We want a battery spray drone for fire brigades: a multirotor that carries its own water and puts a jet on fires that crews can't safely reach, such as facades, roofs and steep ground. Two people bring it in a van, set it up on the road and fly. Plan on 120 a year. It's a middle-priced professional tool: reliability comes first, but it can't cost what an aircraft costs.

Rated payload is 50 kg, 60 kg at most, because the same airframe will carry other loads under its belly later. Take-off mass is 120 kg at most. For this version I want at least 14 litres on board, 16 L/min at 4 bar, a throw of about 10 m, and 15 minutes in the air from a full tank. If one motor quits with the tank full, it has to come home. Brigades own nozzles with G1/4 threads and chargers for 12-cell, 44.4 V packs, so stay with both. The pilot needs a camera that looks ahead and down.

Spread out, it must take off from a circle 3.2 m across. Packed, with whatever carries the jet forward taken off, it has to stand inside a metre in every direction. One person must be able to change the batteries without tools. It will work in rain, spray and smoke, so IP54. I also want a stop button on the body that takes the power off the motors and pumps on the ground.

---

**Eight rotors in a 3.2 m circle**

The lift case is 120 kg. I want about 1.6 times that for gusts and climbing, so some 190 kgf. The motor-out case rules out four single rotors, since a dead one leaves a corner with nothing. Eight rotors side by side survive it, but with 1040 mm propellers and only 100 mm between discs, the ring is 1140 / sin 22.5° = 2.98 m, or 4.0 m over the tips. So I stack them: four arms, each with one rotor above and one below, turning opposite ways. The diagonal is 1850 mm, which gives 2.89 m over the tips and 268 mm between neighbouring discs. The price is that each lower rotor works in the wake of the upper one.

At 120 kg I estimate 7.6 N m and 2960 rpm for each rotor, and at 12.3 N m and 3700 rpm a total of 192 kgf. Twelve cells and 3700 rpm suit a 100 rpm/V outrunner driving the propeller directly. It gives 0.095 N m an ampere, so hover takes 80 A against 90 A steady, and full lift 129 A against 150 A peak. A reducer would add mass and wear. Each motor pushes 235 N along its shaft, well under the 0.7 kN, a quarter of its static rating, that one 6002 bearing takes axially.

The blades are bought in balanced pairs and fold on 8 mm shoulder screws. A 165 g blade with its centre of mass near 215 mm pulls 0.165 × 0.215 × 419² = 6.2 kN at 4000 rpm. The 7075 yoke and cap hold the screw at both ends. Disc springs set the friction, and spin straightens the blade.

**A fold that thrust closes**

An arm at full lift carries 471 N, 894 mm out. I choose carbon tube, 40 outside and 36 inside. At the hole for an aerial's lead, 636 mm from the rotor, the moment is 300 N m and the nominal stress about 160 MPa. The hole's notch comes on top, so a drilled tube must prove its strength in bending before release. A 30 mm tube with the same wall would see about 260 MPa even without the hole, and would crowd five leads.

Folding sideways looks simple, but neighbouring hinges are at most 596 mm apart and each arm reaches 580 mm past its own, so its pod would run into the next arm's joint. They fold down instead. The pin lies 12 mm below the tube's axis, so thrust presses the upper faces together. The moment there is 471 × 0.522 = 246 N m. With contact 30 mm above the pin, that is 8.2 kN, or 82 MPa in double shear on the 8 mm pin. The tongue's eye, 6 × 15 mm beside its bush, sees 91 MPa; its fatigue life is still to be worked out.

A latch would be quicker, but I don't want one knock to open an arm. A threaded sleeve runs over the joint instead, M48 × 1.5, and takes 22 turns to open. An O-ring drags on it and a collar keeps it on its thread. Fork, tongue and sleeve are turned from 7075. The sleeve is hard anodised inside too, so that it doesn't gall. An arm and pod weigh about 5 kg with the propellers, so the hand lowers some 25 N m.

**The centre box**

Two 2.5 mm plates of 6061, 50 mm apart, hold four milled arm blocks. At its dowels a block feels 471 × 0.716 = 337 N m, a couple of 6.4 kN between the plates. Two dowels in each plate share it: 3.2 kN each, or 281 MPa of bearing on the 1.9 mm of plate that the dowel's chamfer leaves, where 6061-T6 yields near 400. Bolts in clearance holes would slip first, so the dowel seats are reamed. One seat in each pair is a slot across the arm, which takes up scatter and still bears along the arm.

At 120 a year I avoid hard tooling. Plates and sheet parts are laser-cut, blocks and clamps milled from bar. The cover is vacuum-formed ASA, which needs draft and one raised tool. The tank is rotationally moulded HDPE with a 4 mm wall, parted at its widest; blow moulding would need a dearer tool, and sheet would need long welded seams.

**21 kg of battery and 16 kg of water**

The two 10.5 kg packs won't pass a hatch among the aerials, so they slide in from the front, under the frame. Walls, guide and keepers leave 0.5 mm of play and the plug 0.7 mm, so the plug never carries the pack. One wing between them locks both with a quarter turn.

The tank stands below the packs on two 20 mm cross tubes, which other payloads can use. If 60 kg sits midway between the tubes and at mid-span, each tube sees 295 N × 559 / 4 = 41 N m, or 89 MPa. The steel pegs that carry the tubes bend at 147 N × 49 mm, 44 MPa. The skids are bent S355 tube, with pegs welded in. A bare leg would stand free over some 370 mm of height between its socket and its peg, so a brace to the battery bay holds each of the four about halfway.

A swivelling nozzle adds drives in the wet, and the pilot can turn the aircraft, so the lance is fixed. It runs between the front discs and ends 94 mm ahead of them. The recoil is at most 0.267 kg/s × 28 m/s = 7.5 N. Two 8 L/min diaphragm pumps feed it through check valves, and the nozzle's bore is 3.8 mm.

**Leads and the order of building**

Two copper plates form the bus, which carries about 500 A at 120 kg. Each arm has one keyed plug, and its leads run inside the tube. Three turns in the outer tube hold 70 mm of slack, and folding takes 32 mm. Hoses turn a corner, so that they can be drawn out of their ports.

Bus, board, radios and camera go on the bottom plate first, then the beams. Finished arms push into their blocks and plug in, and the top plate closes the box. Tray, cover and hatch follow, then bay, skids, rails, tank, pumps and lance. Propellers go on only after a check of rotation on a bench supply, because arm signal plugs fit each other's sockets. The packs slide in last.

The camera is a bought unit. Its 25 g head, even 10 mm off balance, needs 0.0025 N m against 0.02 N m rated.

**Against the brief**

- Payload 50 kg, 60 kg at most: the cross tubes and pegs hold it at rest, at 89 MPa of 6061's 240 and 44 of S355's 355; legs, sockets and landing loads are to be tested.
- Take-off 120 kg: the budget is 56 kg with packs and dry tank, but my tally, leads included, comes to about 63 kg. Even with tank, pumps and lance taken off, some 4 kg, 60 kg of payload brings it to 119 kg, with almost no margin; to be weighed.
- Water: met, 16 litres to the brim.
- 16 L/min at 4 bar and 10 m throw: to be tested.
- 15 minutes: at 79 kg, power falls to 22.2 × (79/120)^1.5 = 11.9 kW, and 80 % of 4.08 kWh lasts 16 minutes. To be tested. With 50 kg of payload it is nearer 10.
- Motor out, tank full: to be tested, but the sum holds. The opposite arm drops to one rotor too, turning the other way, and six share the weight: 79 / 6 = 13.2 kgf takes 12.3 × 13.2 / 24 = 6.8 N m, or 71 A of the steady 90 A. At 120 kg it's 108 A, so how long it holds above 120 × 90 / 108 = 100 kg is to be tested; if that's too short to land, such loads need stronger motors, and their extra mass must be saved elsewhere to stay within 120 kg.
- G1/4 and 12 cells: met. A lead from the brigades' chargers to the packs' keyed plug has still to be designed.
- Camera: met, 45° each way, 60° down.
- Circle of 3.2 m: met, 2.89 m.
- One metre packed: met, about 0.88 × 0.83 m with blades folded, and 0.90 m high. The lance comes off with two clamp screws and its rear fitting; the block behind it, which joins the pumps' hoses, then hangs on them.
- Battery change: met, no tools.
- Two people: 63 − 21 = 42 kg to lift with the packs out, 21 kg each; carrying and setting up are to be tried.
- IP54: foam tapes and rubber sleeves are planned for it, but the grommet's slots leave gaps beside the round battery leads. They need a fitted seal, which isn't in the model yet; then to be tested.
- Stop button: met with the rotors at rest. Its contacts close to open the packs' switches, so a broken lead stops nothing in flight, but also disables the button. So a resistor of three times a pack's own pull-up bridges each contact, and holds the idle line at 3/4 of its open voltage; the packs are ordered with inputs that trip below half. A break toward the button lifts the line to the full voltage, one toward the pack drops it to zero, and on either the flight controller refuses to start the motors. Both breaks are to be tried before release. The way to the button leads past the blades, so the pilot stops turning rotors from the handset. Whether that is enough must be asked of the buyer.
- Cost: not costed; parts and labour at 120 a year must be priced first.

The weak spots are the blades, whose flutter margin is only an estimate, and the 22 turns on each sleeve. A broken blade can kill, so a guarded spin run beyond 4000 rpm must prove the flutter margin before the first flight; a stiffer blade would weigh more. The model still has the present blades and motors.

design.py (build123d, millimetres) builds the pieces and their assembly, and ends with product, the parts list, where each made piece names the folder of its shop programs. Its other words: bodies: what moves as one, the first standing still; joins: how the copies of a body hold; joints: a tree, each at 0 in the pose drawn; stops: copies that meet at the end of a range; cables: drawn only; order: each copy with the way it comes from, and how far; show: about six seconds of the product at work; carries: the load of its use; yearly: how many are made in a year; spec: the ratings, loads, sizes and flows of such a product; drives: what moves each axis; tools: tool points with their payload; balances: it walks, flies, swims or balances. Part 1 of 4:

FILE: design.py
"""Coaxial X8 firefighting spray drone with its own tank. Sizes are in the airframe's own axes, where the lance points to -x."""
import functools
import math

from build123d import *


def sin(angle):
    return math.sin(math.radians(angle))


def cos(angle):
    return math.cos(math.radians(angle))


def tan(angle):
    return math.tan(math.radians(angle))


# ---------------------------------------------------------------- sizes
CLEAR = {3: 3.4, 4: 4.5, 5: 5.5, 6: 6.6}  # clearance holes
PITCH = {3: 0.5, 4: 0.7, 5: 0.8, 6: 1, 8: 1.25}
SINK_D = 11.2  # countersink for ISO 10642 M5
PORT_D, PORT_PITCH = 13.16, 1.337  # G1/4, ISO 228
LEAD_IN = 0.5
EDGE_BREAK = 0.3  # on the cut edges of sheet that a hand meets
QUARTERS = [(1, 1), (-1, 1), (-1, -1), (1, -1)]
SIDES = (1, -1)

# Layout. A station is a distance along an arm from where its axis crosses the centre line.
ARM_Z = 725
ROTOR_XY = 654
ARM_ANGLE = 47
ARM_X = ROTOR_XY - ROTOR_XY / tan(ARM_ANGLE)
ARM_L = ROTOR_XY / sin(ARM_ANGLE)
HEADINGS = [ARM_ANGLE, 180 - ARM_ANGLE, 180 + ARM_ANGLE, -ARM_ANGLE]
ARM_D, ARM_WALL = 40, 2
ARM_SEAT = ARM_D + 0.1
CLOCK_D = 5.1  # close holes for the M5 screws that clock an arm; its bonded joints cure in a jig that holds the pod level

# Centre frame
FRAME_X, FRAME_Y, FRAME_CORNER = 219, 186, 229
FRAME_H, PLATE_T = 50, 2.5
FLOOR_Z, ROOF_Z = ARM_Z - FRAME_H / 2, ARM_Z + FRAME_H / 2
UNDER_Z, DECK_Z = FLOOR_Z - PLATE_T, ROOF_Z + PLATE_T
DECK_OPENING = (164, 270, 20)
LUG_OPENING, LUG_OPENING_X = (110, 56, 8), 85  # a bay of it, over the lug bolts and the fuse
LEAD_OPENING, LEAD_OPENING_X = (112, 110, 12), 144  # under the lugs, and for the leads that go down
GROMMET_T, GROMMET_LAP, MAIN_LEAD_D, GROMMET_SLOTS = 2, 8, 11, {1: (156, 185), -1: (140, 173)}  # from and to, for plus and for minus
DOWN_X, DOWN_LEADS = 193, {"right pump": (20, 5), "left pump": (-32, 5), "level": (34, 3), "pressure": (0, 3), "pack 1": (46, 4), "pack 2": (-46, 4)}  # y and diameter
GROMMET_SLIT = 0.4
BEAM_T, BEAM_WEB, BEAM_FLANGE, BEAM_POCKET_R = 10, 2, 7, 7
SIDE_BEAM_Y, END_BEAM_X = FRAME_Y - BEAM_T / 2, FRAME_X - BEAM_T / 2
SIDE_POCKETS = [(-152, -31), (-25, 25), (31, 152)]
END_POCKETS = [(-118, -30), (30, 118)]
SIDE_SCREWS, END_SCREWS = (-120, 0, 120), (-110, -40, 40, 110)
BLOCK_AT, BLOCK_L, BLOCK_W, BLOCK_CHAMFER = 194, 70, 70, 10
BLOCK_BOLTS = [(x, y) for x in (-26, 16) for y in (-27, 27)] + [(-5, 0)]  # the last one clocks the tube
BLOCK_PINS, BLOCK_PIN_D, BLOCK_PIN_L = [(-16, -18), (-16, 18)], 6, 10  # they carry the arm's moment into the plates
BLOCK_PIN_SEAT, BLOCK_PIN_BORE = BLOCK_PIN_D - 0.02, BLOCK_PIN_D + 0.03  # tight in the block and free in the plates, so that these lift off
PIN_SLOT_L = 7  # a block's second pin stands in a slot across the arm: it takes up the scatter of their distance, and bears along the arm
BLOCK_WAIST_R, BLOCK_WAIST_Y = 12, 36
SLIT = 1.6
TAPE_T, TAPE_W, TAPE_GAP, TAPE_AT = 2, 10, 1.4, 19.5  # foam tape seals the beams to the blocks and to the camera
SIDE_BEAM_HALF = round(ARM_X + (SIDE_BEAM_Y * cos(ARM_ANGLE) - BLOCK_W / 2 - TAPE_GAP) / sin(ARM_ANGLE), 1)
END_BEAM_HALF = round(((END_BEAM_X - ARM_X) * sin(ARM_ANGLE) - BLOCK_W / 2 - TAPE_GAP) / cos(ARM_ANGLE), 1)
SLIT_SEAL_T, SLIT_SEAL_W = 2, 5

# Cover. A row is height over the arms, half length, half width and corner station of the core that its radii are laid round.
COVER_T, COVER_R, COVER_RIM = 2.4, 3, 2
COVER_SKIRT = [(-8, 220, 187, 233), (26, 218, 185, 231), (30, 214, 181, 227)]
COVER_ROOF = [(27, 211, 175, 212), (49, 122, 118, 132)]
COVER_COLLAR = [(32, 124, 124, 135), (64.5, 110, 110, 121)]
COVER_RIDGE = [(30, -160, -100, 48), (56, -132, -100, 28)]  # height, front, back, half width
COVER_TOP = COVER_COLLAR[-1][0] + COVER_R + COVER_T
COVER_LEDGE = COVER_SKIRT[-1][0] + COVER_R + COVER_T
COVER_SCREW_AT, COVER_POST_H = 216, 8
COVER_GASKET, COVER_GASKET_T = [(208, 175.5, 204.5), (202, 169.5, 198.5)], 7.5  # outside and inside; the cover squeezes it by 2
ARM_NOTCH_AT, ARM_NOTCH_W, NOTCH_L, NOTCH_R = 230, 43, 20, 6
CAMERA_NOTCH_X, CAMERA_NOTCH_W = -214, 49
HATCH, HATCH_R, HATCH_OPENING, HATCH_SCREW = 218, 16, 176, 97
HATCH_POST_H, LID_T, RIM_T = 40, 1.5, 3
GASKET_T, GASKET_GAP, SPACER_D = 3, 2, 8  # spacers stop the foam at a third of squeeze
GASKET_W, GASKET_CORNER = 5, 25  # a narrow band, which the lid can squeeze between its screws
LID_Z = ARM_Z + COVER_TOP + GASKET_GAP
BUTTON_AT, BUTTON_D = (42, -67), 16
MAST_Y, MAST_D, MAST_H = 158, 18, 82
WHIP_AT, WHIP_D, WHIP_FOOT_D, WHIP_H = (162, 63), 7, 10, 148
PUCK_X, PUCK_D, PUCK_H = -174, 45, 19
PUCK_STUD = 16  # M16 x 1, so that its plug passes the hole and the nut
BOOT_T, BOOT_GAP, BOOT_STRETCH = 1.5, 1.4, 0.5  # rubber sleeves seal the aerials in the cover

# Electronics
TRAY_L, TRAY_W, TRAY_T, TRAY_SCREW, TRAY_WINDOW_X, TRAY_WINDOW = 210, 104, 2, (96, 40), 72, (28, 60, 6)
DAMPER_D = DAMPER_H = 15
TRAY_Z = DECK_Z + DAMPER_H
CONTROLLER, CONTROLLER_SCREW = (92, 60, 20), (38, 22)
MODULE, MODULE_SCREW, MODULE_AT = (64, 52, 20), (24, 18), (38, -122)
BOARD_L, BOARD_W, BOARD_T, BOARD_R, BOARD_Y, BOARD_SCREW, BOARD_POST_H = 140, 90, 1.6, 3, 122, (65, 40), 10
DRIVER_HOLE, SENSOR_DRIVER_HOLE = 10, 7  # over the board's outer screws, and over those of radar and lamp
BOARD_Z = UNDER_Z + BOARD_POST_H
HUB_PORTS = {"supply": (61, 24), "right pump": (61, 4), "left pump": (61, -14), "controller": (8, -26), "stop": (47, -28), "radio": (-47, -27), "receiver": (-31, -27),
             "level": (53, -38), "pressure": (41, -38), "pack 1": (27, -38), "pack 2": (12, -38), "arm 1": (-3, -38), "arm 4": (-18, -38), "arm 3": (-33, -38), "arm 2": (-48, -38),
             "camera": (-64, -23), "radar": (-64, -8), "compass": (-64, 7), "lamp": (-64, 20)}
BUS_X, BUS_Y, BUS_CORNER, BUS_T = 83, 41, 45, 2
BUS_TAB_X, BUS_TAB_Y, BUS_BOLT, BUS_SCREW_X = 106, (3, 23), (96, 13), 30
BUS_SLEEVE_D, BUS_SLEEVE_L, BUS_HOLE, BUS_WASHER_T = 8, 39.5, 8.2, 1  # sleeves round the bolts locate the plates and the pads
PAD_L, PAD_W, PAD_T = 90, 40, 12
BUS_Z = FLOOR_Z + 1.5 * PAD_T + BUS_T  # midway between the plates
BUS_HALF = PAD_T / 2 + BUS_T
BUS_TOP = BUS_Z + BUS_HALF + PAD_T
SOCKET_L, PLUG_L, PLUG_W, PLUG_H = 24, 28, 18, 24
LUG_T, LUG_L, LUG_D = 2.5, 32, 12
LUG_WASHER_T, LUG_SPRING_T = 1.6, 1.5  # a plain and a conical washer keep the lugs pressed on the bus as the copper settles
CAMERA_X, CAMERA_W, CAMERA_H, CAMERA_R, CAMERA_SCREW = -210, 46, 44, 4, (16, 12)
CAMERA_SILL, CAMERA_MOTOR_D = 10, 20  # the case's floor is cut back round the pan motor, so that the lens looks down past it
RADAR, RADAR_AT, RADAR_SCREW = (20, 72, 34), (-196, -72), 24
LAMP, LAMP_AT, LAMP_SCREW = (20, 40, 20), (-196, 62), 12

# Battery bay
BAY_T, BAY_R, BAY_Y, BAY_Z = 2, 2, 158, 561  # Y and Z outside
BAY_H = UNDER_Z - BAY_Z
BAY_FRONT, BAY_WALL_END, BAY_BACK, BAY_SLOPE = -166, 149, 155, 36
BAY_FLANGE_X, BAY_FLANGE_Y, BAY_STEP, BAY_SCREWS = 72, 189, 7, (-55, 0, 55)
BACK_HALF, BACK_H, LIP_H = 148, 80, 9  # the back wall, and the lip that stiffens the floor's front edge
BAY_WINDOW_AT, BAY_WINDOW = (-70, 103), (46, 40, 4)
BAY_SLOT_AT, BAY_SLOT, BAY_HOLE_AT, BAY_HOLE_D = (10, 97), (6, 38, 2), (48, 104), 14
BAY_FLOOR_WINDOW_X, BAY_FLOOR_WINDOW = (-65, 55), (96, 50, 10)
STRAP_X, STRAP_W, STRAP_L, STRAP_Z = (-15, 84), 14, 116, 66
PACK_L, PACK_W, PACK_H, PACK_X, PACK_Y, RUNNER_H = 320, 148, 94, -10, 81.5, 4
PACK_Z = BAY_Z + BAY_T
PACK_PLAY, DOCK_PLAY, PACK_LEAD = 0.5, 0.7, 2.5  # wall, guide and keeper bear a pack before its plug can
NOSE_W, NOSE_H, NOSE_L, NOSE_Z, DOCK_SCREW, DOCK_L = 32, 18, 18, 46, 27, 40
KEEPER, KEEPER_L, KEEPER_SCREWS = 10, 256, (-108, 34, 116)
KEEPER_Z = PACK_Z + PACK_H + PACK_PLAY + KEEPER / 2
GUIDE_X, GUIDE_L, GUIDE_H, GUIDE_SCREWS = 10, 276, 20, (-120, 0, 120)
GUIDE_W = 2 * (PACK_Y - PACK_PLAY) - PACK_W
POST_X, POST_L, POST_H, POST_SCREW, KNOB_Z = -149, 40, 40, 10, 28
KNOB_L, KNOB_W, KNOB_T = 38, 13, 12

# Skids. u runs along the drone and v up the skid's own plane, from the runner.
TUBE_D, TUBE_WALL, SKID_WALL = 20, 2, 1.5
TUBE_SEAT = TUBE_D + 0.2
SKID_Y, SKID_LEAN, SKID_R, RUNNER_HALF = 350, 14, 40, 287
TOE_SLOPE, KNEE_V, LEG_RAKE, LEG_TOP_Z = 22, 121, 8, 692
SKID_APEX = RUNNER_HALF + SKID_R / tan(TOE_SLOPE / 2)
KNEE_U = SKID_APEX - KNEE_V / tan(TOE_SLOPE)


def leg_v(z):
    return (z - TUBE_D / 2) / cos(SKID_LEAN)


def leg(z):
    """The middle of the leg on the +x, +y side at that height."""
    return Vector(KNEE_U - (leg_v(z) - KNEE_V) * tan(LEG_RAKE), SKID_Y - leg_v(z) * sin(SKID_LEAN), z)


LEG_DOWN = (leg(0) - leg(LEG_TOP_Z)).normalized()
SHOE_X, SHOE_Y, SHOE_L, SHOE_W, SHOE_H, SHOE_R = 113, SIDE_BEAM_Y + 2, 34, 36, 34, 8
SHOE_FLANGE_L, SHOE_FLANGE_T, SHOE_SCREW, SHOE_BOLT_Z = 68, 6, 26, 676
PEG_Z, PEG_D, PEG_BARREL_D, PEG_FROM, PEG_NECK, PEG_TO = 292, 12, 24, 84, 140, 183
BOSS_Z, BOSS_L = 470, 34
BRACE_T, BRACE_R, BRACE_W, BRACE_FOOT, BRACE_Z, BRACE_SCREW = 3, 3, 16, 26, 585, 18  # on every leg
BRACE_X = BOSS_L / 2 - leg(BOSS_Z).X

# Payload rails
CROSS_X, CROSS_Z, CROSS_L = 120, 309, 592
CLAMP_PITCH, CLAMP_W, CLAMP_H, CLAMP_R, CLAMP_OFF, CLAMP_SCREW = 22, 35, 48, 3, 4, 15.5
RAIL_Y, RAIL_Z, RAIL_L = 190, CROSS_Z - CLAMP_PITCH, 290
LANCE_Z, LANCE_TIP = CROSS_Z + CLAMP_PITCH, -1268
HANGER_L, HANGER_W, HANGER_H, HANGER_SCREW = 40, 16, 30, 17  # the tube clamps that carry the tank and the pump shelf
SHELF_W, SHELF_L, SHELF_T, SHELF_LIP, SHELF_BOLT_X = 76, 432, 2, 14, 20
SHELF_Z = RAIL_Z - HANGER_H / 2
MANIFOLD_W, MANIFOLD_H, NIPPLE_L, PORT_DEPTH, WAY_D = 40, 25, 6, 13, 8
PUMP_Y, PUMP_SCREWS = 80, [(-20, 16), (20, 76)]  # Y: the head's inner face
PUMP_PORT_X, PUMP_PORT_Y = 44, 102
HOSE_D, HOSE_BORE, HOSE_IN, HOSE_R = 10, 7, 14, 30
VALVE_L = 36
SPIGOT_D, SPIGOT_L, COLLAR_L, STUD_L, SEAL_RING_T = TUBE_D - 2 * TUBE_WALL - 0.3, 25, 16, 12, 1.5
END_PLUG_L, END_PLUG_HEAD = 30, 3  # solid plugs where bolts cross a tube
NOZZLE_L, JET_D = 20, 3.8
FLATS, FLATS_L = 17, 10  # for spanners, on the nozzle and the lance's ends
LANCE_FROM, LANCE_TO = CROSS_X + CLAMP_OFF + CLAMP_W / 2, LANCE_TIP + NOZZLE_L + SEAL_RING_T + COLLAR_L
MANIFOLD_X = LANCE_FROM + COLLAR_L + NIPPLE_L + MANIFOLD_W / 2

# Tank. A row is height over its floor, nose, apex of the flanks, half width, tail and tail chamfer of the core that its radii are laid round.
TANK_Z, TANK_T, TANK_R, TANK_FLANK = 347, 4, 10, 34
TANK_BELLY = [(10, -156, -272, 128, 130, 20), (76, -256, -314, 140, 140, 18), (130, -264, -322, 144, 144, 16)]
TANK_BACK = [(98, -140, -290, 118, 118, 16), (130, -165, -330, 153, 153, 16), (142, -165, -330, 153, 153, 16), (188, -135, -270, 112, 128, 16)]
SHOULDER_Z = TANK_Z + TANK_BELLY[-1][0] + TANK_R
FILLER_X, FILLER_D, FILLER_PITCH, FILLER_BORE, FILLER_H, FILLER_FLANGE_D, FILLER_FLANGE_T = -219, 60, 3, 45, 33, 68, 4
CAP_D, CAP_H, CAP_TOP, CAP_FLUTES, CAP_FLUTE_D, CAP_FLUTE_AT, CAP_DISH_D = 72, 24, 5, 12, 10, 39, 56
SEAL_T, SEAL_GAP = 2, 1.6
CAP_BAND, CAP_DISH, CAP_EDGE = 4, 1.5, 2
CAP_Z = SHOULDER_Z + FILLER_H + SEAL_GAP + CAP_TOP - CAP_H
TANK_H = TANK_BACK[-1][0] + TANK_R
VENT_AT, VENT_HOLE = (55, 80), 12  # at the top, under a window of the bay's floor
FOOT_X, FOOT_Y, FOOT_D = CROSS_X - HANGER_SCREW, 80, 30
FOOT_H = TANK_Z - CROSS_Z - HANGER_H / 2
SUMP_D, SUMP_H, SUMP_X, SUMP_Y, SUMP_HOLE = 30, 12, -80, 40, 20
FILLER_HOLE, WELD_PLAY = 50, 0.2  # spigots locate the neck and the sumps in the tank's wall
TANK_RIB_R, TANK_RIB_DEPTH = 14, 5  # along the floor, between the outlets
TANK_NOTCH_X, TANK_NOTCH_Y, TANK_NOTCH_W, TANK_NOTCH_H, TANK_NOTCH_R, TANK_NOTCH_DRAFT = -15, 130, 26, 16, 3, 5  # in the foot of each flank
TANK_BOSS_Y, TANK_BOSS_R, TANK_BOSS_H = -22, 8, 2  # a dome on the nose, where the mould parts
SUMPS = [(SUMP_X, SUMP_Y), (SUMP_X, -SUMP_Y), (75, 45)]  # two outlets and the level sensor
ELBOW_H, ELBOW_REACH = 16, 26
INLET_Z = TANK_Z - SUMP_H - ELBOW_H

# Arm folds. The pieces lie along z from the joint's face, with y up.
FOLD_AT, PIN_Y, PIN_Z, PIN_D, PIN_L, FORK_W = 381, -12, -9, 8, 28, 30
TONGUE_W, TONGUE_R, BUSH_D, SLOT_PLAY, SLOT_DEPTH = 15, 8, 10, 0.2, 18  # folded, the leads lie in the slot and bend over the tongue's end at R24
WAY_Y, FOLD_WAY_D, WAY_BUSH_L = 7, 20, 8  # the leads' bore
WIRE_D, SIGNAL_D, SEAL_PITCH, LOOM_PITCH = 6.5, 3, 7.6, 6.8  # four 8 AWG wires round the signal lead: apart in the fork's seal, close in the tongue's bush
PIN_SEAT = PIN_D - 0.02
LOCK_D, LOCK_PITCH, LOCK_TRAVEL = 48, 1.5, 33
FORK_END, FORK_D, FORK_NECK, FORK_NECK_D, FORK_FLOOR = -98, 45.8, -93, 44, -26
COLLAR_D, FORK_COLLAR, THREAD_FROM, THREAD_TO = 50, (-83, -70), -66, -22
SLEEVE_D, SLEEVE_END_D, SLEEVE_BORE, SLEEVE_FROM, SLEEVE_TO, SLEEVE_TAPER = 56, 53, 49, -37, 11, 9
HEAD_D, SHOULDER_D, SHOULDER_L, WAIST_D, TONGUE_COLLAR_D, TONGUE_COLLAR, TONGUE_FLOOR = SLEEVE_BORE - 0.1, 54, 3, 45, 52, (52, 66), 10
TONGUE_ROOT_R = 2  # the tongue's root is rounded by a groove in the joint's face, which leaves the fork's cheeks their room
DRAG_D, DRAG_GROOVE = 46.5, (4, 6)  # an O-ring 46 x 1.5 here keeps the sleeve from shaking loose
FORK_BOLT, TONGUE_BOLT = sum(FORK_COLLAR) / 2, sum(TONGUE_COLLAR) / 2
ROD_AT, ROD_L, ROD_D = 258, 258, 8
RING_D, RING_T, RING_EAR_W, RING_TOP, RING_FOOT, RING_SCREW, RING_SLIT, RING_R = 49, 12, 14, 33, 34, 29, 3, 3.5

# Pods, from the rotor axis
POD_FROM, POD_TO, POD_W, POD_WAIST, POD_EAR = -46, 56, 100, 48, 12
POD_BOLTS = [(x, y) for x in (POD_FROM + POD_EAR / 2, POD_TO - POD_EAR / 2) for y in (-42, 42)]
POD_FLOOR, POD_CORE_D, POD_WINDOW_X, POD_WINDOW_D, POD_LEAD_D, POD_PIN_X = 18, 34, 30, 24, 18, -26
LEAD_BUSH_D, LEAD_BUSH_T, MOTOR_LEAD_D = 20, 4.6, 16  # the bush is squeezed in the motor plate, between block and motor
PHASES = [(4.2 * sin(angle), -4.2 * cos(angle)) for angle in (0, 120, 240)]  # a motor's three 8 AWG wires
PHASE_X, SUPPLY_X = 34, 23  # the controller's sockets
POD_SAW_D, POD_SAW_AT = 100, (-42, 63)  # the slit runs out on the saw's arc
MOTOR_PLATE_T, END_PLATE_T, END_SCREW_Y = 4, 2, 30
SEAM_W, SEAM_DEPTH = 1.5, 0.4  # across the end plate
MOTOR_Z = FRAME_H / 2 + MOTOR_PLATE_T
ESC, ESC_X, ESC_SCREW, ESC_FLANGE = (76, 46, 31), (POD_FROM + POD_TO) / 2, (25, 17), 4
MOTOR_D, MOTOR_BASE_D, MOTOR_H, MOTOR_SEAT, MOTOR_PCD, HUB_PCD, PILOT_D = 96, 88, 62, 74, 50, 31, 10
STATOR_D, SLOTS, POLES, SHAFT_D, BEARING_D, BEARING_W, BEARINGS_AT = 84, 36, 42, 15, 32, 9, (5, 43)
MOTOR_SCREWS = [(sx * MOTOR_PCD / 2 * cos(45), sy * MOTOR_PCD / 2 * sin(45)) for sx, sy in QUARTERS]
HUB_SCREWS = [(sx * HUB_PCD / 2 * cos(45), sy * HUB_PCD / 2 * sin(45)) for sx, sy in QUARTERS]

# Propellers, 41 in
BLADE_PIVOT, BLADE_PIN_D, BLADE_PIN_L, ROOT_W, ROOT_T, ROOT_L, ROOT_DRAFT = 38, 8, 25, 32, 12, 10, 2
BLADE_BUSH_D, WASHER_T, SHIM_T, NUT_WASHER_T = 14, 0.8, 0.8, 1.6
DISC_D, DISC_BORE, DISC_T, DISC_H = 16, 8.2, 0.6, 0.8  # two disc springs in series set a blade's drag; each is 1.05 high when free
YOKE_L, YOKE_W, YOKE_T, YOKE_R, HUB_CAP_T = 108, 32, 5, 4, 4
YOKE_BOSS = 2 * BLADE_PIVOT - ROOT_W - 0.4
YOKE_H = YOKE_T + ROOT_T + 2 * WASHER_T + SHIM_T + 2 * DISC_H
BLADE_Z = YOKE_T + WASHER_T + ROOT_T / 2
# radius, leading edge ahead of the axis, chord, twist, thickness, rise
BLADE_ROWS = [(54, 13, 28, 0, 11, 0), (66, 15, 35, 0, 11, 0), (80, 17, 46, 8, 10.5, 0), (95, 20, 62, 17, 9.5, 0), (120, 22, 74, 19, 8.5, 0), (160, 24, 72, 17, 8, 0), (220, 23, 66, 14.5, 7, 1),
              (300, 19, 58, 11.5, 5.8, 2), (390, 13, 48, 9, 4.6, 4), (460, 6, 38, 8, 3.6, 6), (500, 0, 30, 7, 2.8, 7), (520, -9, 16, 7, 2, 8)]
CAMBER, TRAILING_T = 0.03, 0.9
ROTOR_LIE = {1: 47, -1: 135}


# ---------------------------------------------------------------- helpers
UP = (Align.CENTER, Align.CENTER, Align.MIN)


def corners(x, y):
    return [(sx * x, sy * y) for sx, sy in QUARTERS]


def on_arms(station, across=0):
    """A point of each arm, seen from above."""
    spots = []
    for sx, sy in QUARTERS:
        dx, dy = sx * cos(ARM_ANGLE), sy * sin(ARM_ANGLE)
        spots.append((sx * ARM_X + station * dx - across * dy, station * dy + across * dx))
    return spots


def octagon(half_x, half_y, station):
    """A rectangle with its corners cut square to the arms."""
    quarter = [(half_x, (station - (half_x - ARM_X) * cos(ARM_ANGLE)) / sin(ARM_ANGLE)), (ARM_X + (station - half_y * sin(ARM_ANGLE)) / cos(ARM_ANGLE), half_y)]
    return [(sx * x, sy * y) for sx, sy in QUARTERS for x, y in quarter[::sx * sy]]


def aim(at, way):
    """A place whose z points that way: a screw's head, a nut's crown."""
    return Location(Plane(at, z_dir=way))


def faceted(levels):
    """A solid of flat faces through outlines (height, corners) whose sides stay parallel."""
    rings = [[Vector(x, y, z) for x, y in plan] for z, plan in levels]
    sides = [(a[k - 1], a[k], b[k], b[k - 1]) for a, b in zip(rings, rings[1:]) for k in range(len(a))]
    return Solid(Shell([Face(Wire.make_polygon(face)) for face in (rings[0], *sides, rings[-1])]))


def rounded(cores, radius):
    """The cores, grown by a radius and joined."""
    first, *others = [offset(core, radius, kind=Kind.ARC, mode=Mode.PRIVATE) for core in cores]
    return first.fuse(*others).clean()


def section(points):
    """Half the section of a round piece: (diameter, z) all round."""
    return Plane.XZ * Face(Wire.make_polygon([(d / 2, z) for d, z in points]))


def circles(d, spots):
    return Sketch([Face(Wire.make_circle(d / 2, Plane((x, y, 0)))) for x, y in spots])


def drill(d, depth, at, way, point=False):
    """What a drill takes from a point of the surface inward."""
    tip = [(0, depth + 0.3 * d)] if point else [(0, depth)]
    return aim(at, way) * Solid.revolve(section([(0, 0), (d, 0), (d, depth), *tip]), 360, Axis.Z)


def countersink(at, way):
    """For an M5 countersunk head, its top flush at that point."""
    return aim(at, way) * Solid.revolve(section([(0, -2), (SINK_D + 4, -2), (0, SINK_D / 2)]), 360, Axis.Z)


def mouth(d, at, way):
    """The lead-in of a bore."""
    return aim(at, way) * Solid.revolve(section([(0, 0), (d + 2 * LEAD_IN, 0), (d - 2, LEAD_IN + 1), (0, LEAD_IN + 1)]), 360, Axis.Z)


# ---------------------------------------------------------------- centre frame
def frame_holes():
    """The bolts of the arm blocks and the screws of the end beams, alike in both plates."""
    return [spot for x, y in BLOCK_BOLTS for spot in on_arms(BLOCK_AT + x, y)] + [(s * END_BEAM_X, y) for s in SIDES for y in END_SCREWS]


PIN_HOLES, PIN_SLOTS = [on_arms(BLOCK_AT + x, y) for x, y in BLOCK_PINS]
SHOE_SCREWS = [s * SHOE_X + t * SHOE_SCREW for s in SIDES for t in SIDES]
MODULE_SCREWS = [(s * MODULE_AT[0] + t * MODULE_SCREW[0], MODULE_AT[1] + t * MODULE_SCREW[1]) for s in SIDES for t in SIDES]
CAMERA_SCREWS = [(CAMERA_X + CAMERA_SCREW[0], s * CAMERA_SCREW[1]) for s in SIDES]
SENSOR_SCREWS = [(x, y + s * step) for (x, y), step in ((RADAR_AT, RADAR_SCREW), (LAMP_AT, LAMP_SCREW)) for s in SIDES]
BOARD_SCREWS = [(x, BOARD_Y + y) for x, y in corners(*BOARD_SCREW)]
MASTS = [(0, s * MAST_Y) for s in SIDES]
WHIPS = [(WHIP_AT[0], s * WHIP_AT[1]) for s in SIDES]


def pin_seats():
    """A hole and a slot for the two dowels of each arm block, alike in both plates."""
    with BuildSketch(mode=Mode.PRIVATE) as seats:
        add(circles(BLOCK_PIN_BORE, PIN_HOLES))
        for spot, heading in zip(PIN_SLOTS, HEADINGS):
            with Locations(spot):
                SlotOverall(PIN_SLOT_L, BLOCK_PIN_BORE, rotation=heading + 90)
    return seats.sketch


def make_bottom_plate():
    seats = pin_seats()
    with BuildPart() as plate:
        with BuildSketch() as plan:
            Polygon(*octagon(FRAME_X, FRAME_Y, FRAME_CORNER), align=None)
            fillet(plan.vertices(), 4)
            with Locations((LEAD_OPENING_X, 0)):
                RectangleRounded(*LEAD_OPENING, mode=Mode.SUBTRACT)
            add(circles(CLEAR[5], frame_holes() + [(x, s * SIDE_BEAM_Y) for s in SIDES for x in (*BAY_SCREWS, *SHOE_SCREWS)]), mode=Mode.SUBTRACT)
            add(seats, mode=Mode.SUBTRACT)
            add(circles(CLEAR[4], [(s * BUS_SCREW_X, 0) for s in SIDES]), mode=Mode.SUBTRACT)
            add(circles(CLEAR[3], MODULE_SCREWS + CAMERA_SCREWS + SENSOR_SCREWS), mode=Mode.SUBTRACT)
            add(circles(4.2, BOARD_SCREWS), mode=Mode.SUBTRACT)  # for clinch standoffs M3
            add(circles(8, [RADAR_AT, LAMP_AT]), mode=Mode.SUBTRACT)  # their leads
        extrude(amount=PLATE_T)
    return plate.part


def make_lead_grommet():
    """Stuck under the bottom plate's opening: a slot for each pair of battery leads, and for each of the others a tight hole, slit to the edge so that its plug stays on."""
    length, width, radius = LEAD_OPENING
    with BuildPart() as grommet:
        with BuildSketch():
            with Locations((LEAD_OPENING_X, 0)):
                RectangleRounded(length + 2 * GROMMET_LAP, width + 2 * GROMMET_LAP, radius + GROMMET_LAP)
            for pole, (start, end) in GROMMET_SLOTS.items():
                with Locations(((start + end) / 2, pole * BUS_BOLT[1])):
                    SlotOverall(end - start, MAIN_LEAD_D, mode=Mode.SUBTRACT)
            for y, d in DOWN_LEADS.values():
                with Locations((DOWN_X, y)):
                    Circle(d / 2, mode=Mode.SUBTRACT)
                    Rectangle(length, GROMMET_SLIT, align=(Align.MIN, Align.CENTER), mode=Mode.SUBTRACT)
        extrude(amount=GROMMET_T)
    return grommet.part


def make_top_plate():
    seats = pin_seats()
    with BuildPart() as plate:
        with BuildSketch() as plan:
            Polygon(*octagon(FRAME_X, FRAME_Y, FRAME_CORNER), align=None)
            fillet(plan.vertices(), 4)
            RectangleRounded(*DECK_OPENING, mode=Mode.SUBTRACT)
            with Locations((LUG_OPENING_X, 0)):
                RectangleRounded(*LUG_OPENING, mode=Mode.SUBTRACT)
            add(circles(CLEAR[5], frame_holes() + [(x, s * SIDE_BEAM_Y) for s in SIDES for x in SIDE_SCREWS]), mode=Mode.SUBTRACT)
            add(circles(CLEAR[4], corners(HATCH_SCREW, HATCH_SCREW) + corners(*TRAY_SCREW)), mode=Mode.SUBTRACT)
            add(seats, mode=Mode.SUBTRACT)
            add(circles(DRIVER_HOLE, BOARD_SCREWS[:2]), mode=Mode.SUBTRACT)
            add(circles(SENSOR_DRIVER_HOLE, SENSOR_SCREWS), mode=Mode.SUBTRACT)
            add(circles(CLEAR[6], [*MASTS, *WHIPS]), mode=Mode.SUBTRACT)
            add(circles(PUCK_STUD + 0.2, [(PUCK_X, 0)]), mode=Mode.SUBTRACT)
            add(circles(7.1, on_arms(COVER_SCREW_AT)), mode=Mode.SUBTRACT)  # for clinch standoffs M4
        extrude(amount=PLATE_T)
    return plate.part


WINDOW_W, WINDOW_H, WINDOW_R = CAMERA_W + 2 * TAPE_GAP, CAMERA_H + TAPE_GAP, CAMERA_R + TAPE_GAP  # the camera's


def beam(half, mitre, pockets, above, below, window=False):
    """A flat bar along x, outer face to +y, mitred to the arm blocks and pocketed from inside."""
    lean = BEAM_T / 2 * tan(mitre)
    with BuildPart() as bar:
        with BuildSketch():
            Polygon((lean - half, -BEAM_T / 2), (half - lean, -BEAM_T / 2), (half + lean, BEAM_T / 2), (-half - lean, BEAM_T / 2), align=None)
        extrude(amount=FRAME_H / 2, both=True)
        with BuildSketch(Plane.XZ.offset(BEAM_T / 2)):
            for start, end in pockets:
                with Locations(((start + end) / 2, 0)):
                    RectangleRounded(end - start, FRAME_H - 2 * BEAM_FLANGE, BEAM_POCKET_R)
        extrude(amount=BEAM_WEB - BEAM_T, mode=Mode.SUBTRACT)
        if window:
            with BuildSketch(Plane.XZ):
                with Locations((0, -FRAME_H / 2)):
                    RectangleRounded(WINDOW_W, 2 * WINDOW_H, WINDOW_R)
            extrude(amount=BEAM_T, both=True, mode=Mode.SUBTRACT)
        for side, spots in ((1, above), (-1, below)):
            for x in spots:
                add(drill(5, BEAM_FLANGE + 1, (x, 0, side * FRAME_H / 2), (0, 0, -side)), mode=Mode.SUBTRACT)  # M5
    return bar.part


SIDE_BEAM = (SIDE_BEAM_HALF, 90 - ARM_ANGLE, SIDE_POCKETS, SIDE_SCREWS, (*BAY_SCREWS, *SHOE_SCREWS))
END_BEAM = (END_BEAM_HALF, ARM_ANGLE, END_POCKETS, END_SCREWS, END_SCREWS)


def make_side_beam():
    return beam(*SIDE_BEAM)


def make_front_beam():
    return beam(*END_BEAM, window=True)


def make_rear_beam():
    return beam(*END_BEAM)


BLOCK_PIN_IN, BLOCK_PIN_CORE, BLOCK_PIN_HOLE = BLOCK_PIN_L - PLATE_T, BLOCK_PIN_D - 0.2, 9


def make_arm_block():
    """Slit along one side: the frame's through bolts draw it shut on the arm."""
    with BuildPart() as block:
        with BuildSketch() as plan:
            Rectangle(BLOCK_L, BLOCK_W)
            chamfer(plan.vertices().group_by(Axis.X)[-1], BLOCK_CHAMFER)
            add(circles(2 * BLOCK_WAIST_R, [(BLOCK_BOLTS[-1][0], s * BLOCK_WAIST_Y) for s in SIDES]), mode=Mode.SUBTRACT)
            add(circles(CLEAR[5], BLOCK_BOLTS[:-1]), mode=Mode.SUBTRACT)
            add(circles(CLOCK_D, BLOCK_BOLTS[-1:]), mode=Mode.SUBTRACT)
        extrude(amount=FRAME_H / 2, both=True)
        Cylinder(ARM_SEAT / 2, BLOCK_L, rotation=(0, 90, 0), mode=Mode.SUBTRACT)
        add(mouth(ARM_SEAT, (BLOCK_L / 2, 0, 0), (-1, 0, 0)), mode=Mode.SUBTRACT)
        for s in SIDES:
            for x, y in BLOCK_PINS:
                face = ((x, y, s * FRAME_H / 2), (0, 0, -s))
                add([drill(BLOCK_PIN_CORE, BLOCK_PIN_HOLE, *face, point=True), drill(BLOCK_PIN_SEAT, BLOCK_PIN_IN, *face)], mode=Mode.SUBTRACT)
        with Locations((0, BLOCK_W / 2, 0)):
            Box(BLOCK_L, BLOCK_W, SLIT, mode=Mode.SUBTRACT)
    return block.part


@functools.cache
def cover_body(radius):
    cores = [faceted([(z, octagon(*plan)) for z, *plan in rows]) for rows in (COVER_SKIRT, COVER_ROOF, COVER_COLLAR)]
    return rounded([*cores, faceted([(z, [(front, -w), (back, -w), (back, w), (front, w)]) for z, front, back, w in COVER_RIDGE])], radius)


def cover_holes():
    """(diameter, places) of the round openings."""
    return [(CLEAR[4], corners(HATCH_SCREW, HATCH_SCREW) + on_arms(COVER_SCREW_AT)), (MAST_D + 2 * BOOT_GAP, MASTS), (WHIP_FOOT_D + 2 * BOOT_GAP, WHIPS), (PUCK_D + 2 * BOOT_GAP, [(PUCK_X, 0)])]


def cover_notches():
    """In the skirt: one for the camera, one for each arm."""
    half = NOTCH_L / 2
    return [Pos(CAMERA_NOTCH_X - half, 0) * RectangleRounded(NOTCH_L, CAMERA_NOTCH_W, NOTCH_R),
            *[Pos(*spot) * RectangleRounded(NOTCH_L, ARM_NOTCH_W, NOTCH_R, rotation=heading) for spot, heading in zip(on_arms(ARM_NOTCH_AT + half), HEADINGS)]]


def make_cover():
    outside, inside, notches = cover_body(COVER_R + COVER_T), cover_body(COVER_R), cover_notches()
    with BuildPart() as cover:
        add(outside)
        add(inside, mode=Mode.SUBTRACT)
        split(bisect_by=Plane.XY.offset(COVER_RIM))
        with BuildSketch():
            RectangleRounded(HATCH_OPENING, HATCH_OPENING, HATCH_R)
            for d, spots in cover_holes():
                add(circles(d, spots))
            add(notches)
        extrude(amount=COVER_TOP + 1, mode=Mode.SUBTRACT)
    return cover.part


def make_cover_gasket():
    """Foam tape, stuck on the top plate round all its openings."""
    with BuildPart() as gasket:
        with BuildSketch():
            for plan, mode in zip(COVER_GASKET, (Mode.ADD, Mode.SUBTRACT)):
                Polygon(*octagon(*plan), align=None, mode=mode)
        extrude(amount=COVER_GASKET_T)
    return gasket.part


def make_hatch_gasket():
    """Soft foam under the lid's edge, over the wall of the cover's collar. Its corners go round the spacers."""
    with BuildSketch() as opening:
        Rectangle(HATCH - 2 * GASKET_W, HATCH - 2 * GASKET_W)
        chamfer(opening.vertices(), GASKET_CORNER)
        fillet(opening.vertices(), HATCH_R / 2)
    with BuildPart() as gasket:
        with BuildSketch():
            RectangleRounded(HATCH, HATCH, HATCH_R)
            add(opening.sketch, mode=Mode.SUBTRACT)
            add(circles(SPACER_D, corners(HATCH_SCREW, HATCH_SCREW)), mode=Mode.SUBTRACT)
        extrude(amount=GASKET_T)
    return gasket.part


def make_hatch_rim():
    with BuildPart() as rim:
        with BuildSketch():
            RectangleRounded(HATCH, HATCH, HATCH_R)
            RectangleRounded(HATCH_OPENING, HATCH_OPENING, HATCH_R / 2, mode=Mode.SUBTRACT)
            add(circles(CLEAR[4], corners(HATCH_SCREW, HATCH_SCREW)), mode=Mode.SUBTRACT)
        extrude(amount=RIM_T)
    return rim.part


def make_hatch_lid():
    with BuildPart() as lid:
        with BuildSketch():
            RectangleRounded(HATCH, HATCH, HATCH_R)
            add(circles(CLEAR[4], corners(HATCH_SCREW, HATCH_SCREW)), mode=Mode.SUBTRACT)
            add(circles(BUTTON_D + 0.2, [BUTTON_AT]), mode=Mode.SUBTRACT)
        extrude(amount=LID_T)
    return lid.part


# ---------------------------------------------------------------- electrics
def make_avionics_tray():
    with BuildPart() as tray:
        with BuildSketch():
            RectangleRounded(TRAY_L, TRAY_W, 8)
            with Locations((TRAY_WINDOW_X, 0), (-TRAY_WINDOW_X, 0)):
                RectangleRounded(*TRAY_WINDOW, mode=Mode.SUBTRACT)
            add(circles(CLEAR[4], corners(*TRAY_SCREW)), mode=Mode.SUBTRACT)
            add(circles(CLEAR[3], corners(*CONTROLLER_SCREW)), mode=Mode.SUBTRACT)
        extrude(amount=TRAY_T)
    return tray.part


def make_bus_plate():
    """Plus lies above; minus is the same plate turned over."""
    with BuildPart() as plate:
        with BuildSketch() as plan:
            Polygon(*octagon(BUS_X, BUS_Y, BUS_CORNER), align=None)
            with Locations((0, BUS_TAB_Y[0])):
                Rectangle(BUS_TAB_X, BUS_TAB_Y[1] - BUS_TAB_Y[0], align=Align.MIN)
            fillet(plan.vertices().group_by(Axis.X)[-1], 5)
            add(circles(CLEAR[6], [BUS_BOLT]), mode=Mode.SUBTRACT)
            add(circles(BUS_HOLE, [(s * BUS_SCREW_X, 0) for s in SIDES]), mode=Mode.SUBTRACT)
        extrude(amount=BUS_T)
    return plate.part


def make_bus_pad():
    """Of a laminate that neither creeps nor melts when the sockets are soldered."""
    with BuildPart() as pad:
        with BuildSketch():
            Rectangle(PAD_L, PAD_W)
            add(circles(BUS_HOLE, [(s * BUS_SCREW_X, 0) for s in SIDES]), mode=Mode.SUBTRACT)
        extrude(amount=PAD_T)
    return pad.part


def make_hub_board():
    with BuildPart() as board:
        with BuildSketch():
            RectangleRounded(BOARD_L, BOARD_W, BOARD_R)
            add(circles(3.2, corners(*BOARD_SCREW)), mode=Mode.SUBTRACT)
        extrude(amount=BOARD_T)
    return board.part


# ---------------------------------------------------------------- battery bay
BRACE_STUD = (BRACE_X + BRACE_SCREW, BRACE_Z - BAY_Z)
POST_SCREWS = [(POST_X + s * POST_SCREW, 0) for s in SIDES]
GUIDE_SPOTS = [(GUIDE_X + x, 0) for x in GUIDE_SCREWS]
DOCK_SCREWS = [s * PACK_Y + t * DOCK_SCREW for s in SIDES for t in SIDES]
DOCK_Z = PACK_Z + NOSE_Z
DOCK_WINDOW, CLINCH_D = (NOSE_W + 2, NOSE_H + 2, 3), 5


def folded(points, thickness, radius):
    """The section of bent sheet round its middle line."""
    return trace(FilletPolyline(*points, radius=radius + thickness / 2, mode=Mode.PRIVATE), line_width=thickness, mode=Mode.PRIVATE)


def cut_edges(sheet, thickness):
    """Where the cut faces of bent sheet meet its two sides, except round screw holes."""
    sides = [face for face in sheet.faces() if face.area > thickness * face.outer_wire().length / 2]
    rims = [edge for face in sides for edge in face.edges()]
    return [edge for edge in rims if rims.count(edge) == 1 and not (edge.is_closed and edge.radius <= CLEAR[6] / 2 + 0.01)]


def bay_wall():
    """A side wall as (x, height), from the floor's bend to the flange's."""
    low, top = BAY_T + BAY_R, BAY_H - BAY_STEP
    return [(BAY_WALL_END, low), (BAY_WALL_END, top - 30), (BAY_WALL_END - 18, top), (BAY_FLANGE_X, top), (-BAY_FLANGE_X, top), (BAY_FRONT + BAY_SLOPE, top), (BAY_FRONT, low + 8), (BAY_FRONT, low)]


def make_battery_bay():
    """One folded sheet: floor, two walls with flanges under the side beams, the back wall and the front lip."""
    t, wall = BAY_T / 2, bay_wall()
    hat = [(BAY_FLANGE_Y, BAY_H - t), (BAY_Y - t, BAY_H - t), (BAY_Y - t, t)]
    hat = folded([*hat, *[(-y, z) for y, z in hat[::-1]]], BAY_T, BAY_R)
    back = folded([(BAY_WALL_END - 10, t), (BAY_BACK - t, t), (BAY_BACK - t, BACK_H)], BAY_T, BAY_R)
    inner = BAY_FRONT - BAY_R - 1
    with BuildSketch() as lip:
        Polygon((BAY_FRONT + 10, 0), (BAY_FRONT + 10, BAY_T), (inner - BAY_T, BAY_T), (inner - BAY_T, -LIP_H), (inner, -LIP_H), (inner, 0), align=None)
        for corner, radius in (((inner, 0), BAY_R), ((inner - BAY_T, BAY_T), BAY_R + BAY_T)):
            fillet(lip.vertices().sort_by_distance(corner)[0], radius)
    with BuildPart() as bay:
        extrude(Plane.YZ * hat, amount=-BAY_FRONT, both=True)
        with BuildSketch(Plane.XZ):
            Polygon((BAY_WALL_END, 0), *wall[1:4], (BAY_FLANGE_X, BAY_H), (-BAY_FLANGE_X, BAY_H), *wall[4:7], (BAY_FRONT, 0), align=None)
            with Locations(BAY_WINDOW_AT):
                RectangleRounded(*BAY_WINDOW, mode=Mode.SUBTRACT)
            with Locations(BAY_SLOT_AT):
                RectangleRounded(*BAY_SLOT, mode=Mode.SUBTRACT)
            add(circles(BAY_HOLE_D, [BAY_HOLE_AT]), mode=Mode.SUBTRACT)
            add(circles(CLEAR[4], [(x, KEEPER_Z - BAY_Z) for x in KEEPER_SCREWS]), mode=Mode.SUBTRACT)
            add(circles(CLINCH_D, [(s * BRACE_STUD[0], BRACE_STUD[1]) for s in SIDES]), mode=Mode.SUBTRACT)  # for clinch studs M5
        extrude(amount=BAY_FLANGE_Y, both=True, mode=Mode.INTERSECT)
        for flange in (back, lip.sketch):
            extrude(Plane.XZ * flange, amount=BACK_HALF, both=True)
        with BuildSketch(Plane.YZ.offset(BAY_BACK)):
            with Locations(*[(s * PACK_Y, DOCK_Z - BAY_Z) for s in SIDES]):
                RectangleRounded(*DOCK_WINDOW)
            add(circles(CLEAR[4], [(y, DOCK_Z - BAY_Z) for y in DOCK_SCREWS]))
        extrude(amount=-BAY_T, mode=Mode.SUBTRACT)
        with BuildSketch():
            with Locations(*[(x, s * PACK_Y) for x in BAY_FLOOR_WINDOW_X for s in SIDES]):
                RectangleRounded(*BAY_FLOOR_WINDOW)
            add(circles(CLEAR[5], POST_SCREWS + GUIDE_SPOTS + [(x, s * SIDE_BEAM_Y) for s in SIDES for x in BAY_SCREWS]))
        extrude(amount=BAY_H, mode=Mode.SUBTRACT)
        chamfer(cut_edges(bay.part, BAY_T), EDGE_BREAK)  # brushed off the flat blank
    return bay.part


def make_bay_strap():
    with BuildPart() as strap:
        with BuildSketch():
            RectangleRounded(STRAP_W, STRAP_L, 3)
        extrude(amount=BAY_T)
    return strap.part


def make_pack_keeper():
    """A rail on the bay's wall that holds a pack down."""
    with BuildPart() as keeper:
        Box(KEEPER_L, KEEPER, KEEPER)
        for x in KEEPER_SCREWS:
            add(drill(4, KEEPER, (x, KEEPER / 2, 0), (0, -1, 0)), mode=Mode.SUBTRACT)  # M4
    return keeper.part


def make_pack_guide():
    """A rail between the packs, from the post to the back wall: it leads each plug into its dock."""
    with BuildPart() as guide:
        Box(GUIDE_L, GUIDE_W, GUIDE_H, align=UP)
        for x in GUIDE_SCREWS:
            add(drill(5, GUIDE_H, (x, 0, 0), (0, 0, 1)), mode=Mode.SUBTRACT)  # M5
    return guide.part


KNOB_TAP, POST_TAP = 22, 16


def make_knob_post():
    """Stands between the packs and takes the knob that holds them in."""
    with BuildPart() as post:
        Box(POST_L, GUIDE_W, POST_H, align=UP)
        add(drill(6, KNOB_TAP, (-POST_L / 2, 0, KNOB_Z), (1, 0, 0), point=True), mode=Mode.SUBTRACT)  # M6
        for s in SIDES:
            add(drill(5, POST_TAP, (s * POST_SCREW, 0, 0), (0, 0, 1), point=True), mode=Mode.SUBTRACT)  # M5
    return post.part


# ---------------------------------------------------------------- skids
SKID_HALF = [(leg(LEG_TOP_Z).X, leg_v(LEG_TOP_Z)), (KNEE_U, KNEE_V), (SKID_APEX, 0)]
SKID_CORNERS = SKID_HALF + [(-u, v) for u, v in SKID_HALF[::-1]]


def make_skid():
    """One steel tube: leg, toe, runner, toe, leg."""
    with BuildPart() as bow:
        with BuildLine() as path:
            FilletPolyline(*SKID_CORNERS, radius=SKID_R)
        with BuildSketch(Plane(path.line @ 0, z_dir=path.line % 0)):
            Circle(TUBE_D / 2)
            Circle(TUBE_D / 2 - SKID_WALL, mode=Mode.SUBTRACT)
        sweep()
        for d, at, way in skid_holes():
            add(drill(d, 30, at - way * 15, way), mode=Mode.SUBTRACT)
    return bow.part


def skid_holes():
    """(diameter, middle, direction) of the cross holes."""
    at = lambda s, z: Vector(s * leg(z).X, leg_v(z), 0)
    across = Vector(0, sin(SKID_LEAN), -cos(SKID_LEAN))
    return [(PEG_D, at(s, z), Vector(-s, 0, 0)) for s in SIDES for z in (PEG_Z, BOSS_Z)] + [(CLEAR[5], at(s, SHOE_BOLT_Z), across) for s in SIDES]


def shoe_bore(hand):
    """The floor of a leg socket's bore and the way out of it, from the middle of its top face."""
    floor = leg(LEG_TOP_Z) - Vector(SHOE_X, SHOE_Y, UNDER_Z)
    return Vector(hand * floor.X, floor.Y, floor.Z), Vector(hand * LEG_DOWN.X, LEG_DOWN.Y, LEG_DOWN.Z)


def shoe_bolt(hand):
    return Vector(hand * (leg(SHOE_BOLT_Z).X - SHOE_X), SHOE_W / 2, SHOE_BOLT_Z - UNDER_Z)


SHOE_HOLES = [(s * SHOE_SCREW, SIDE_BEAM_Y - SHOE_Y) for s in SIDES]


def leg_socket(hand):
    floor, way = shoe_bore(hand)
    bolt = shoe_bolt(hand)
    with BuildPart() as socket:
        with BuildSketch():
            RectangleRounded(SHOE_FLANGE_L, SHOE_W, SHOE_R)
            add(circles(CLEAR[5], SHOE_HOLES), mode=Mode.SUBTRACT)
        extrude(amount=-SHOE_FLANGE_T)
        with BuildSketch():
            RectangleRounded(SHOE_L, SHOE_W, SHOE_R)
        extrude(amount=-SHOE_H)
        add(drill(TUBE_SEAT, 2 * SHOE_H, floor, way), mode=Mode.SUBTRACT)
        add(drill(5, SHOE_W, bolt, (0, -1, 0)), mode=Mode.SUBTRACT)  # M5 in the far wall
        add(drill(CLEAR[5], SHOE_W / 2, bolt, (0, -1, 0)), mode=Mode.SUBTRACT)
    return socket.part


def make_leg_socket_right():
    return leg_socket(1)


def make_leg_socket_left():
    return leg_socket(-1)


PEG_OUTLINE = [(PEG_D - 1.1, PEG_TO), (PEG_D - 0.1, PEG_TO - LEAD_IN), (PEG_D - 0.1, PEG_NECK + 3), (PEG_BARREL_D - 4, PEG_NECK), (PEG_BARREL_D, PEG_NECK - 2), (PEG_BARREL_D, PEG_FROM + 2), (PEG_BARREL_D - 4, PEG_FROM)]

def make_rail_peg():
    """Welded through a leg; a cross tube lies in its saddle. z is the distance from the drone's middle, y is up."""
    with BuildPart() as peg:
        revolve(section([(0, PEG_TO), *PEG_OUTLINE, (0, PEG_FROM)]), Axis.Z)
        with Locations((0, CROSS_Z - PEG_Z, CROSS_X)):
            Cylinder(TUBE_D / 2, PEG_BARREL_D, rotation=(0, 90, 0), mode=Mode.SUBTRACT)
        add(drill(6, PEG_BARREL_D, (0, PEG_BARREL_D / 2, CROSS_X), (0, -1, 0)), mode=Mode.SUBTRACT)  # M6
    return peg.part


BOSS_OUTLINE = [(PEG_D - 1.1, BOSS_L), (PEG_D - 0.1, BOSS_L - LEAD_IN), (PEG_D - 0.1, 0)]


def make_brace_boss():
    """Welded through a leg, so that the brace's bolt can't crush the tube."""
    with BuildPart() as boss:
        revolve(section([(CLEAR[5], BOSS_L), *BOSS_OUTLINE, (CLEAR[5], 0)]), Axis.Z)
    return boss.part


def brace_leg():
    """A brace's flat leg as (y, z) from the middle of its foot's sole: the eye, and where it bends away."""
    return (BRACE_Z - BOSS_Z, BAY_Y - leg(BOSS_Z).Y), (0, -BRACE_T - BRACE_R - BRACE_W / 2)


def brace(hand):
    """From a leg to the bay's wall, which lies on z = 0. Its outer face lies on x = 0 and its foot points to -x."""
    eye, knee = [(hand * y, z) for y, z in brace_leg()]
    bend = folded([(-BRACE_FOOT, -BRACE_T / 2), (-BRACE_T / 2, -BRACE_T / 2), (-BRACE_T / 2, knee[1])], BRACE_T, BRACE_R)
    with BuildPart() as strut:
        extrude(Plane.XZ * bend, amount=BRACE_W / 2, both=True)
        with BuildSketch(Plane.YZ):
            SlotCenterPoint(((eye[0] + knee[0]) / 2, (eye[1] + knee[1]) / 2), eye, BRACE_W)
            add(circles(CLEAR[5], [eye]), mode=Mode.SUBTRACT)
        extrude(amount=-BRACE_T)
        add(drill(CLEAR[5], BRACE_T, (-BRACE_SCREW, 0, 0), (0, 0, -1)), mode=Mode.SUBTRACT)
    return strut.part


def make_brace_right():
    return brace(1)


def make_brace_left():
    return brace(-1)


# ---------------------------------------------------------------- payload rails
CROSS_HOLES = [s * leg(PEG_Z).Y for s in SIDES]


def tube(length, holes=()):
    """Along x, with cross holes for M6 along z."""
    with BuildPart() as pipe:
        with BuildSketch(Plane.YZ):
            Circle(TUBE_D / 2)
            Circle(TUBE_D / 2 - TUBE_WALL, mode=Mode.SUBTRACT)
        extrude(amount=length / 2, both=True)
        for x in holes:
            add(drill(CLEAR[6], TUBE_D, (x, 0, TUBE_D / 2), (0, 0, -1)), mode=Mode.SUBTRACT)
    return pipe.part


def make_cross_tube():
    return tube(CROSS_L, CROSS_HOLES)


def make_rail():
    return tube(RAIL_L)


END_PLUG_OUTLINE = [(SPIGOT_D - 1, -END_PLUG_L), (SPIGOT_D, LEAD_IN - END_PLUG_L), (SPIGOT_D, 0), (TUBE_D, 0), (TUBE_D, END_PLUG_HEAD)]
END_PLUG_BOLT = leg(PEG_Z).Y - CROSS_L / 2


def make_end_plug():
    """Bonded into a cross tube, so that the bolt through it clamps solid metal."""
    with BuildPart() as plug:
        revolve(section([(0, -END_PLUG_L), *END_PLUG_OUTLINE, (0, END_PLUG_HEAD)]), Axis.Z)
        add(drill(CLEAR[6], TUBE_D, (0, TUBE_D / 2, END_PLUG_BOLT), (0, -1, 0)), mode=Mode.SUBTRACT)
    return plug.part


HANGER_X = (HANGER_L - HANGER_H) / 2


def make_tube_clamp():
    """Round a tube along y. The screw that fastens the tank's foot or the shelf to it also draws its slit shut."""
    with BuildPart() as clamp:
        with Locations((HANGER_X, 0)):
            Box(HANGER_L, HANGER_W, HANGER_H)
        face = ((0, HANGER_W / 2, 0), (0, -1, 0))
        add([drill(TUBE_SEAT, HANGER_W, *face), mouth(TUBE_SEAT, *face)], mode=Mode.SUBTRACT)
        Box(HANGER_L, HANGER_W, SLIT, align=(Align.MIN, Align.CENTER, Align.CENTER), mode=Mode.SUBTRACT)
        add(drill(CLEAR[6], HANGER_H, (HANGER_SCREW, 0, HANGER_H / 2), (0, 0, -1)), mode=Mode.SUBTRACT)
    return clamp.part


def make_cross_clamp():
    """One screw at the corner draws both slits shut: a tube along y above, one along x below."""
    with BuildPart() as clamp:
        with BuildSketch():
            with Locations((CLAMP_OFF, CLAMP_OFF)):
                RectangleRounded(CLAMP_W, CLAMP_W, CLAMP_R)
        extrude(amount=CLAMP_H / 2, both=True)
        for z, along, side in ((CLAMP_PITCH / 2, Vector(0, 1, 0), Vector(1, 0, 0)), (-CLAMP_PITCH / 2, Vector(1, 0, 0), Vector(0, 1, 0))):
            face = along * (CLAMP_OFF + CLAMP_W / 2) + Vector(0, 0, z)
            add(drill(TUBE_SEAT, CLAMP_W, face, -along), mode=Mode.SUBTRACT)
            add(mouth(TUBE_SEAT, face, -along), mode=Mode.SUBTRACT)
            with Locations(side * CLAMP_W + Vector(0, 0, z)):
                Box(2 * CLAMP_W, 2 * CLAMP_W, SLIT, mode=Mode.SUBTRACT)
        add(drill(5, CLAMP_H, (CLAMP_SCREW, CLAMP_SCREW, CLAMP_H / 2), (0, 0, -1)), mode=Mode.SUBTRACT)  # M5 below the lower slit
        add(drill(CLEAR[5], (CLAMP_H + CLAMP_PITCH) / 2, (CLAMP_SCREW, CLAMP_SCREW, CLAMP_H / 2), (0, 0, -1)), mode=Mode.SUBTRACT)
    return clamp.part


SHELF_BOLTS = corners(SHELF_BOLT_X, RAIL_Y + HANGER_SCREW)
SHELF_PUMP_SCREWS = [(x, s * (PUMP_Y + y)) for s in SIDES for x, y in PUMP_SCREWS]


def make_pump_shelf():
    """A channel under the rails, its top on z = 0."""
    half, t = SHELF_W / 2 - SHELF_T / 2, -SHELF_T / 2
    channel = folded([(-half, -SHELF_LIP), (-half, t), (half, t), (half, -SHELF_LIP)], SHELF_T, BAY_R)
    with BuildPart() as shelf:
        extrude(Plane.XZ * channel, amount=SHELF_L / 2, both=True)
        with BuildSketch():
            add(circles(CLEAR[6], SHELF_BOLTS))
            add(circles(CLEAR[5], SHELF_PUMP_SCREWS))
        extrude(amount=-SHELF_T, mode=Mode.SUBTRACT)
        chamfer(cut_edges(shelf.part, SHELF_T), EDGE_BREAK)  # brushed off the flat blank
    return shelf.part


# ---------------------------------------------------------------- liquid
PORT_CORE = 11.8
LANCE_L, LANCE_MIDDLE = LANCE_FROM - LANCE_TO, (LANCE_FROM + LANCE_TO) / 2
MANIFOLD_PORTS = [Vector(1, 0, 0), Vector(0, 1, 0), Vector(-1, 0, 0), Vector(0, -1, 0)]


def make_manifold():
    """Behind the lance. Four G1/4 ports meet in it: the lance's, the pressure sensor's, and a check valve's on each side."""
    with BuildPart() as block:
        Box(MANIFOLD_W, MANIFOLD_W, MANIFOLD_H)
        for out in MANIFOLD_PORTS:
            add(drill(PORT_D, PORT_DEPTH, out * MANIFOLD_W / 2, -out), mode=Mode.SUBTRACT)
        for out in MANIFOLD_PORTS[:2]:
            add(drill(PORT_CORE, MANIFOLD_W, out * MANIFOLD_W / 2, -out), mode=Mode.SUBTRACT)
    return block.part


def make_lance():
    """Clamped on both cross tubes, and fed from behind."""
    return tube(LANCE_L)


def flats(z):
    """What the mill takes for a spanner, from that height up."""
    return [Pos(0, s * (FLATS + TUBE_D) / 2, z) * Box(TUBE_D, TUBE_D, FLATS_L, align=UP, mode=Mode.PRIVATE) for s in SIDES]


SPIGOT = [(SPIGOT_D - 1, -SPIGOT_L), (SPIGOT_D, LEAD_IN - SPIGOT_L), (SPIGOT_D, 0), (TUBE_D, 0)]
LANCE_END_LEAD = [(TUBE_D - 2 * LEAD_IN, COLLAR_L), (TUBE_D, COLLAR_L - LEAD_IN)]  # eases the lance through its clamps
STUD = [(PORT_D - 2.2, 0), (PORT_D - 2.2, 2), (PORT_D, 2), (PORT_D, STUD_L - 1), (PORT_D - 2, STUD_L)]  # G1/4 with its relief


def make_lance_end():
    """Bonded into each end of the lance; G1/4 for the nozzle in front and the manifold's nipple behind."""
    with BuildPart() as end:
        revolve(section([(PORT_CORE, -SPIGOT_L), *SPIGOT, *LANCE_END_LEAD[::-1], (PORT_D, COLLAR_L), (PORT_D, COLLAR_L - PORT_DEPTH), (PORT_CORE, COLLAR_L - PORT_DEPTH)]), Axis.Z)
        add(flats(COLLAR_L - FLATS_L), mode=Mode.SUBTRACT)
    return end.part


NOZZLE_OUTLINE = [(TUBE_D, 0), (TUBE_D, 2 - NOZZLE_L), (TUBE_D - 4, -NOZZLE_L)]
NOZZLE_WAY = STUD_L + 12


def make_nozzle():
    """A solid jet: 16 L/min at 4 bar, 28 m/s; G1/4."""
    with BuildPart() as nozzle:
        revolve(section([(0, STUD_L), *STUD[::-1], *NOZZLE_OUTLINE, (0, -NOZZLE_L)]), Axis.Z)
        add(drill(WAY_D, NOZZLE_WAY, (0, 0, STUD_L), (0, 0, -1), point=True), mode=Mode.SUBTRACT)
        Hole(JET_D / 2)
        add(flats(-NOZZLE_L), mode=Mode.SUBTRACT)
    return nozzle.part


def tank_plan(nose, apex, w, tail, cut):
    half = [(nose, (nose - apex) * tan(TANK_FLANK)), (apex + w / tan(TANK_FLANK), w), (tail - cut, w), (tail, w - cut)]
    return half[::-1] + [(x, -y) for x, y in half]
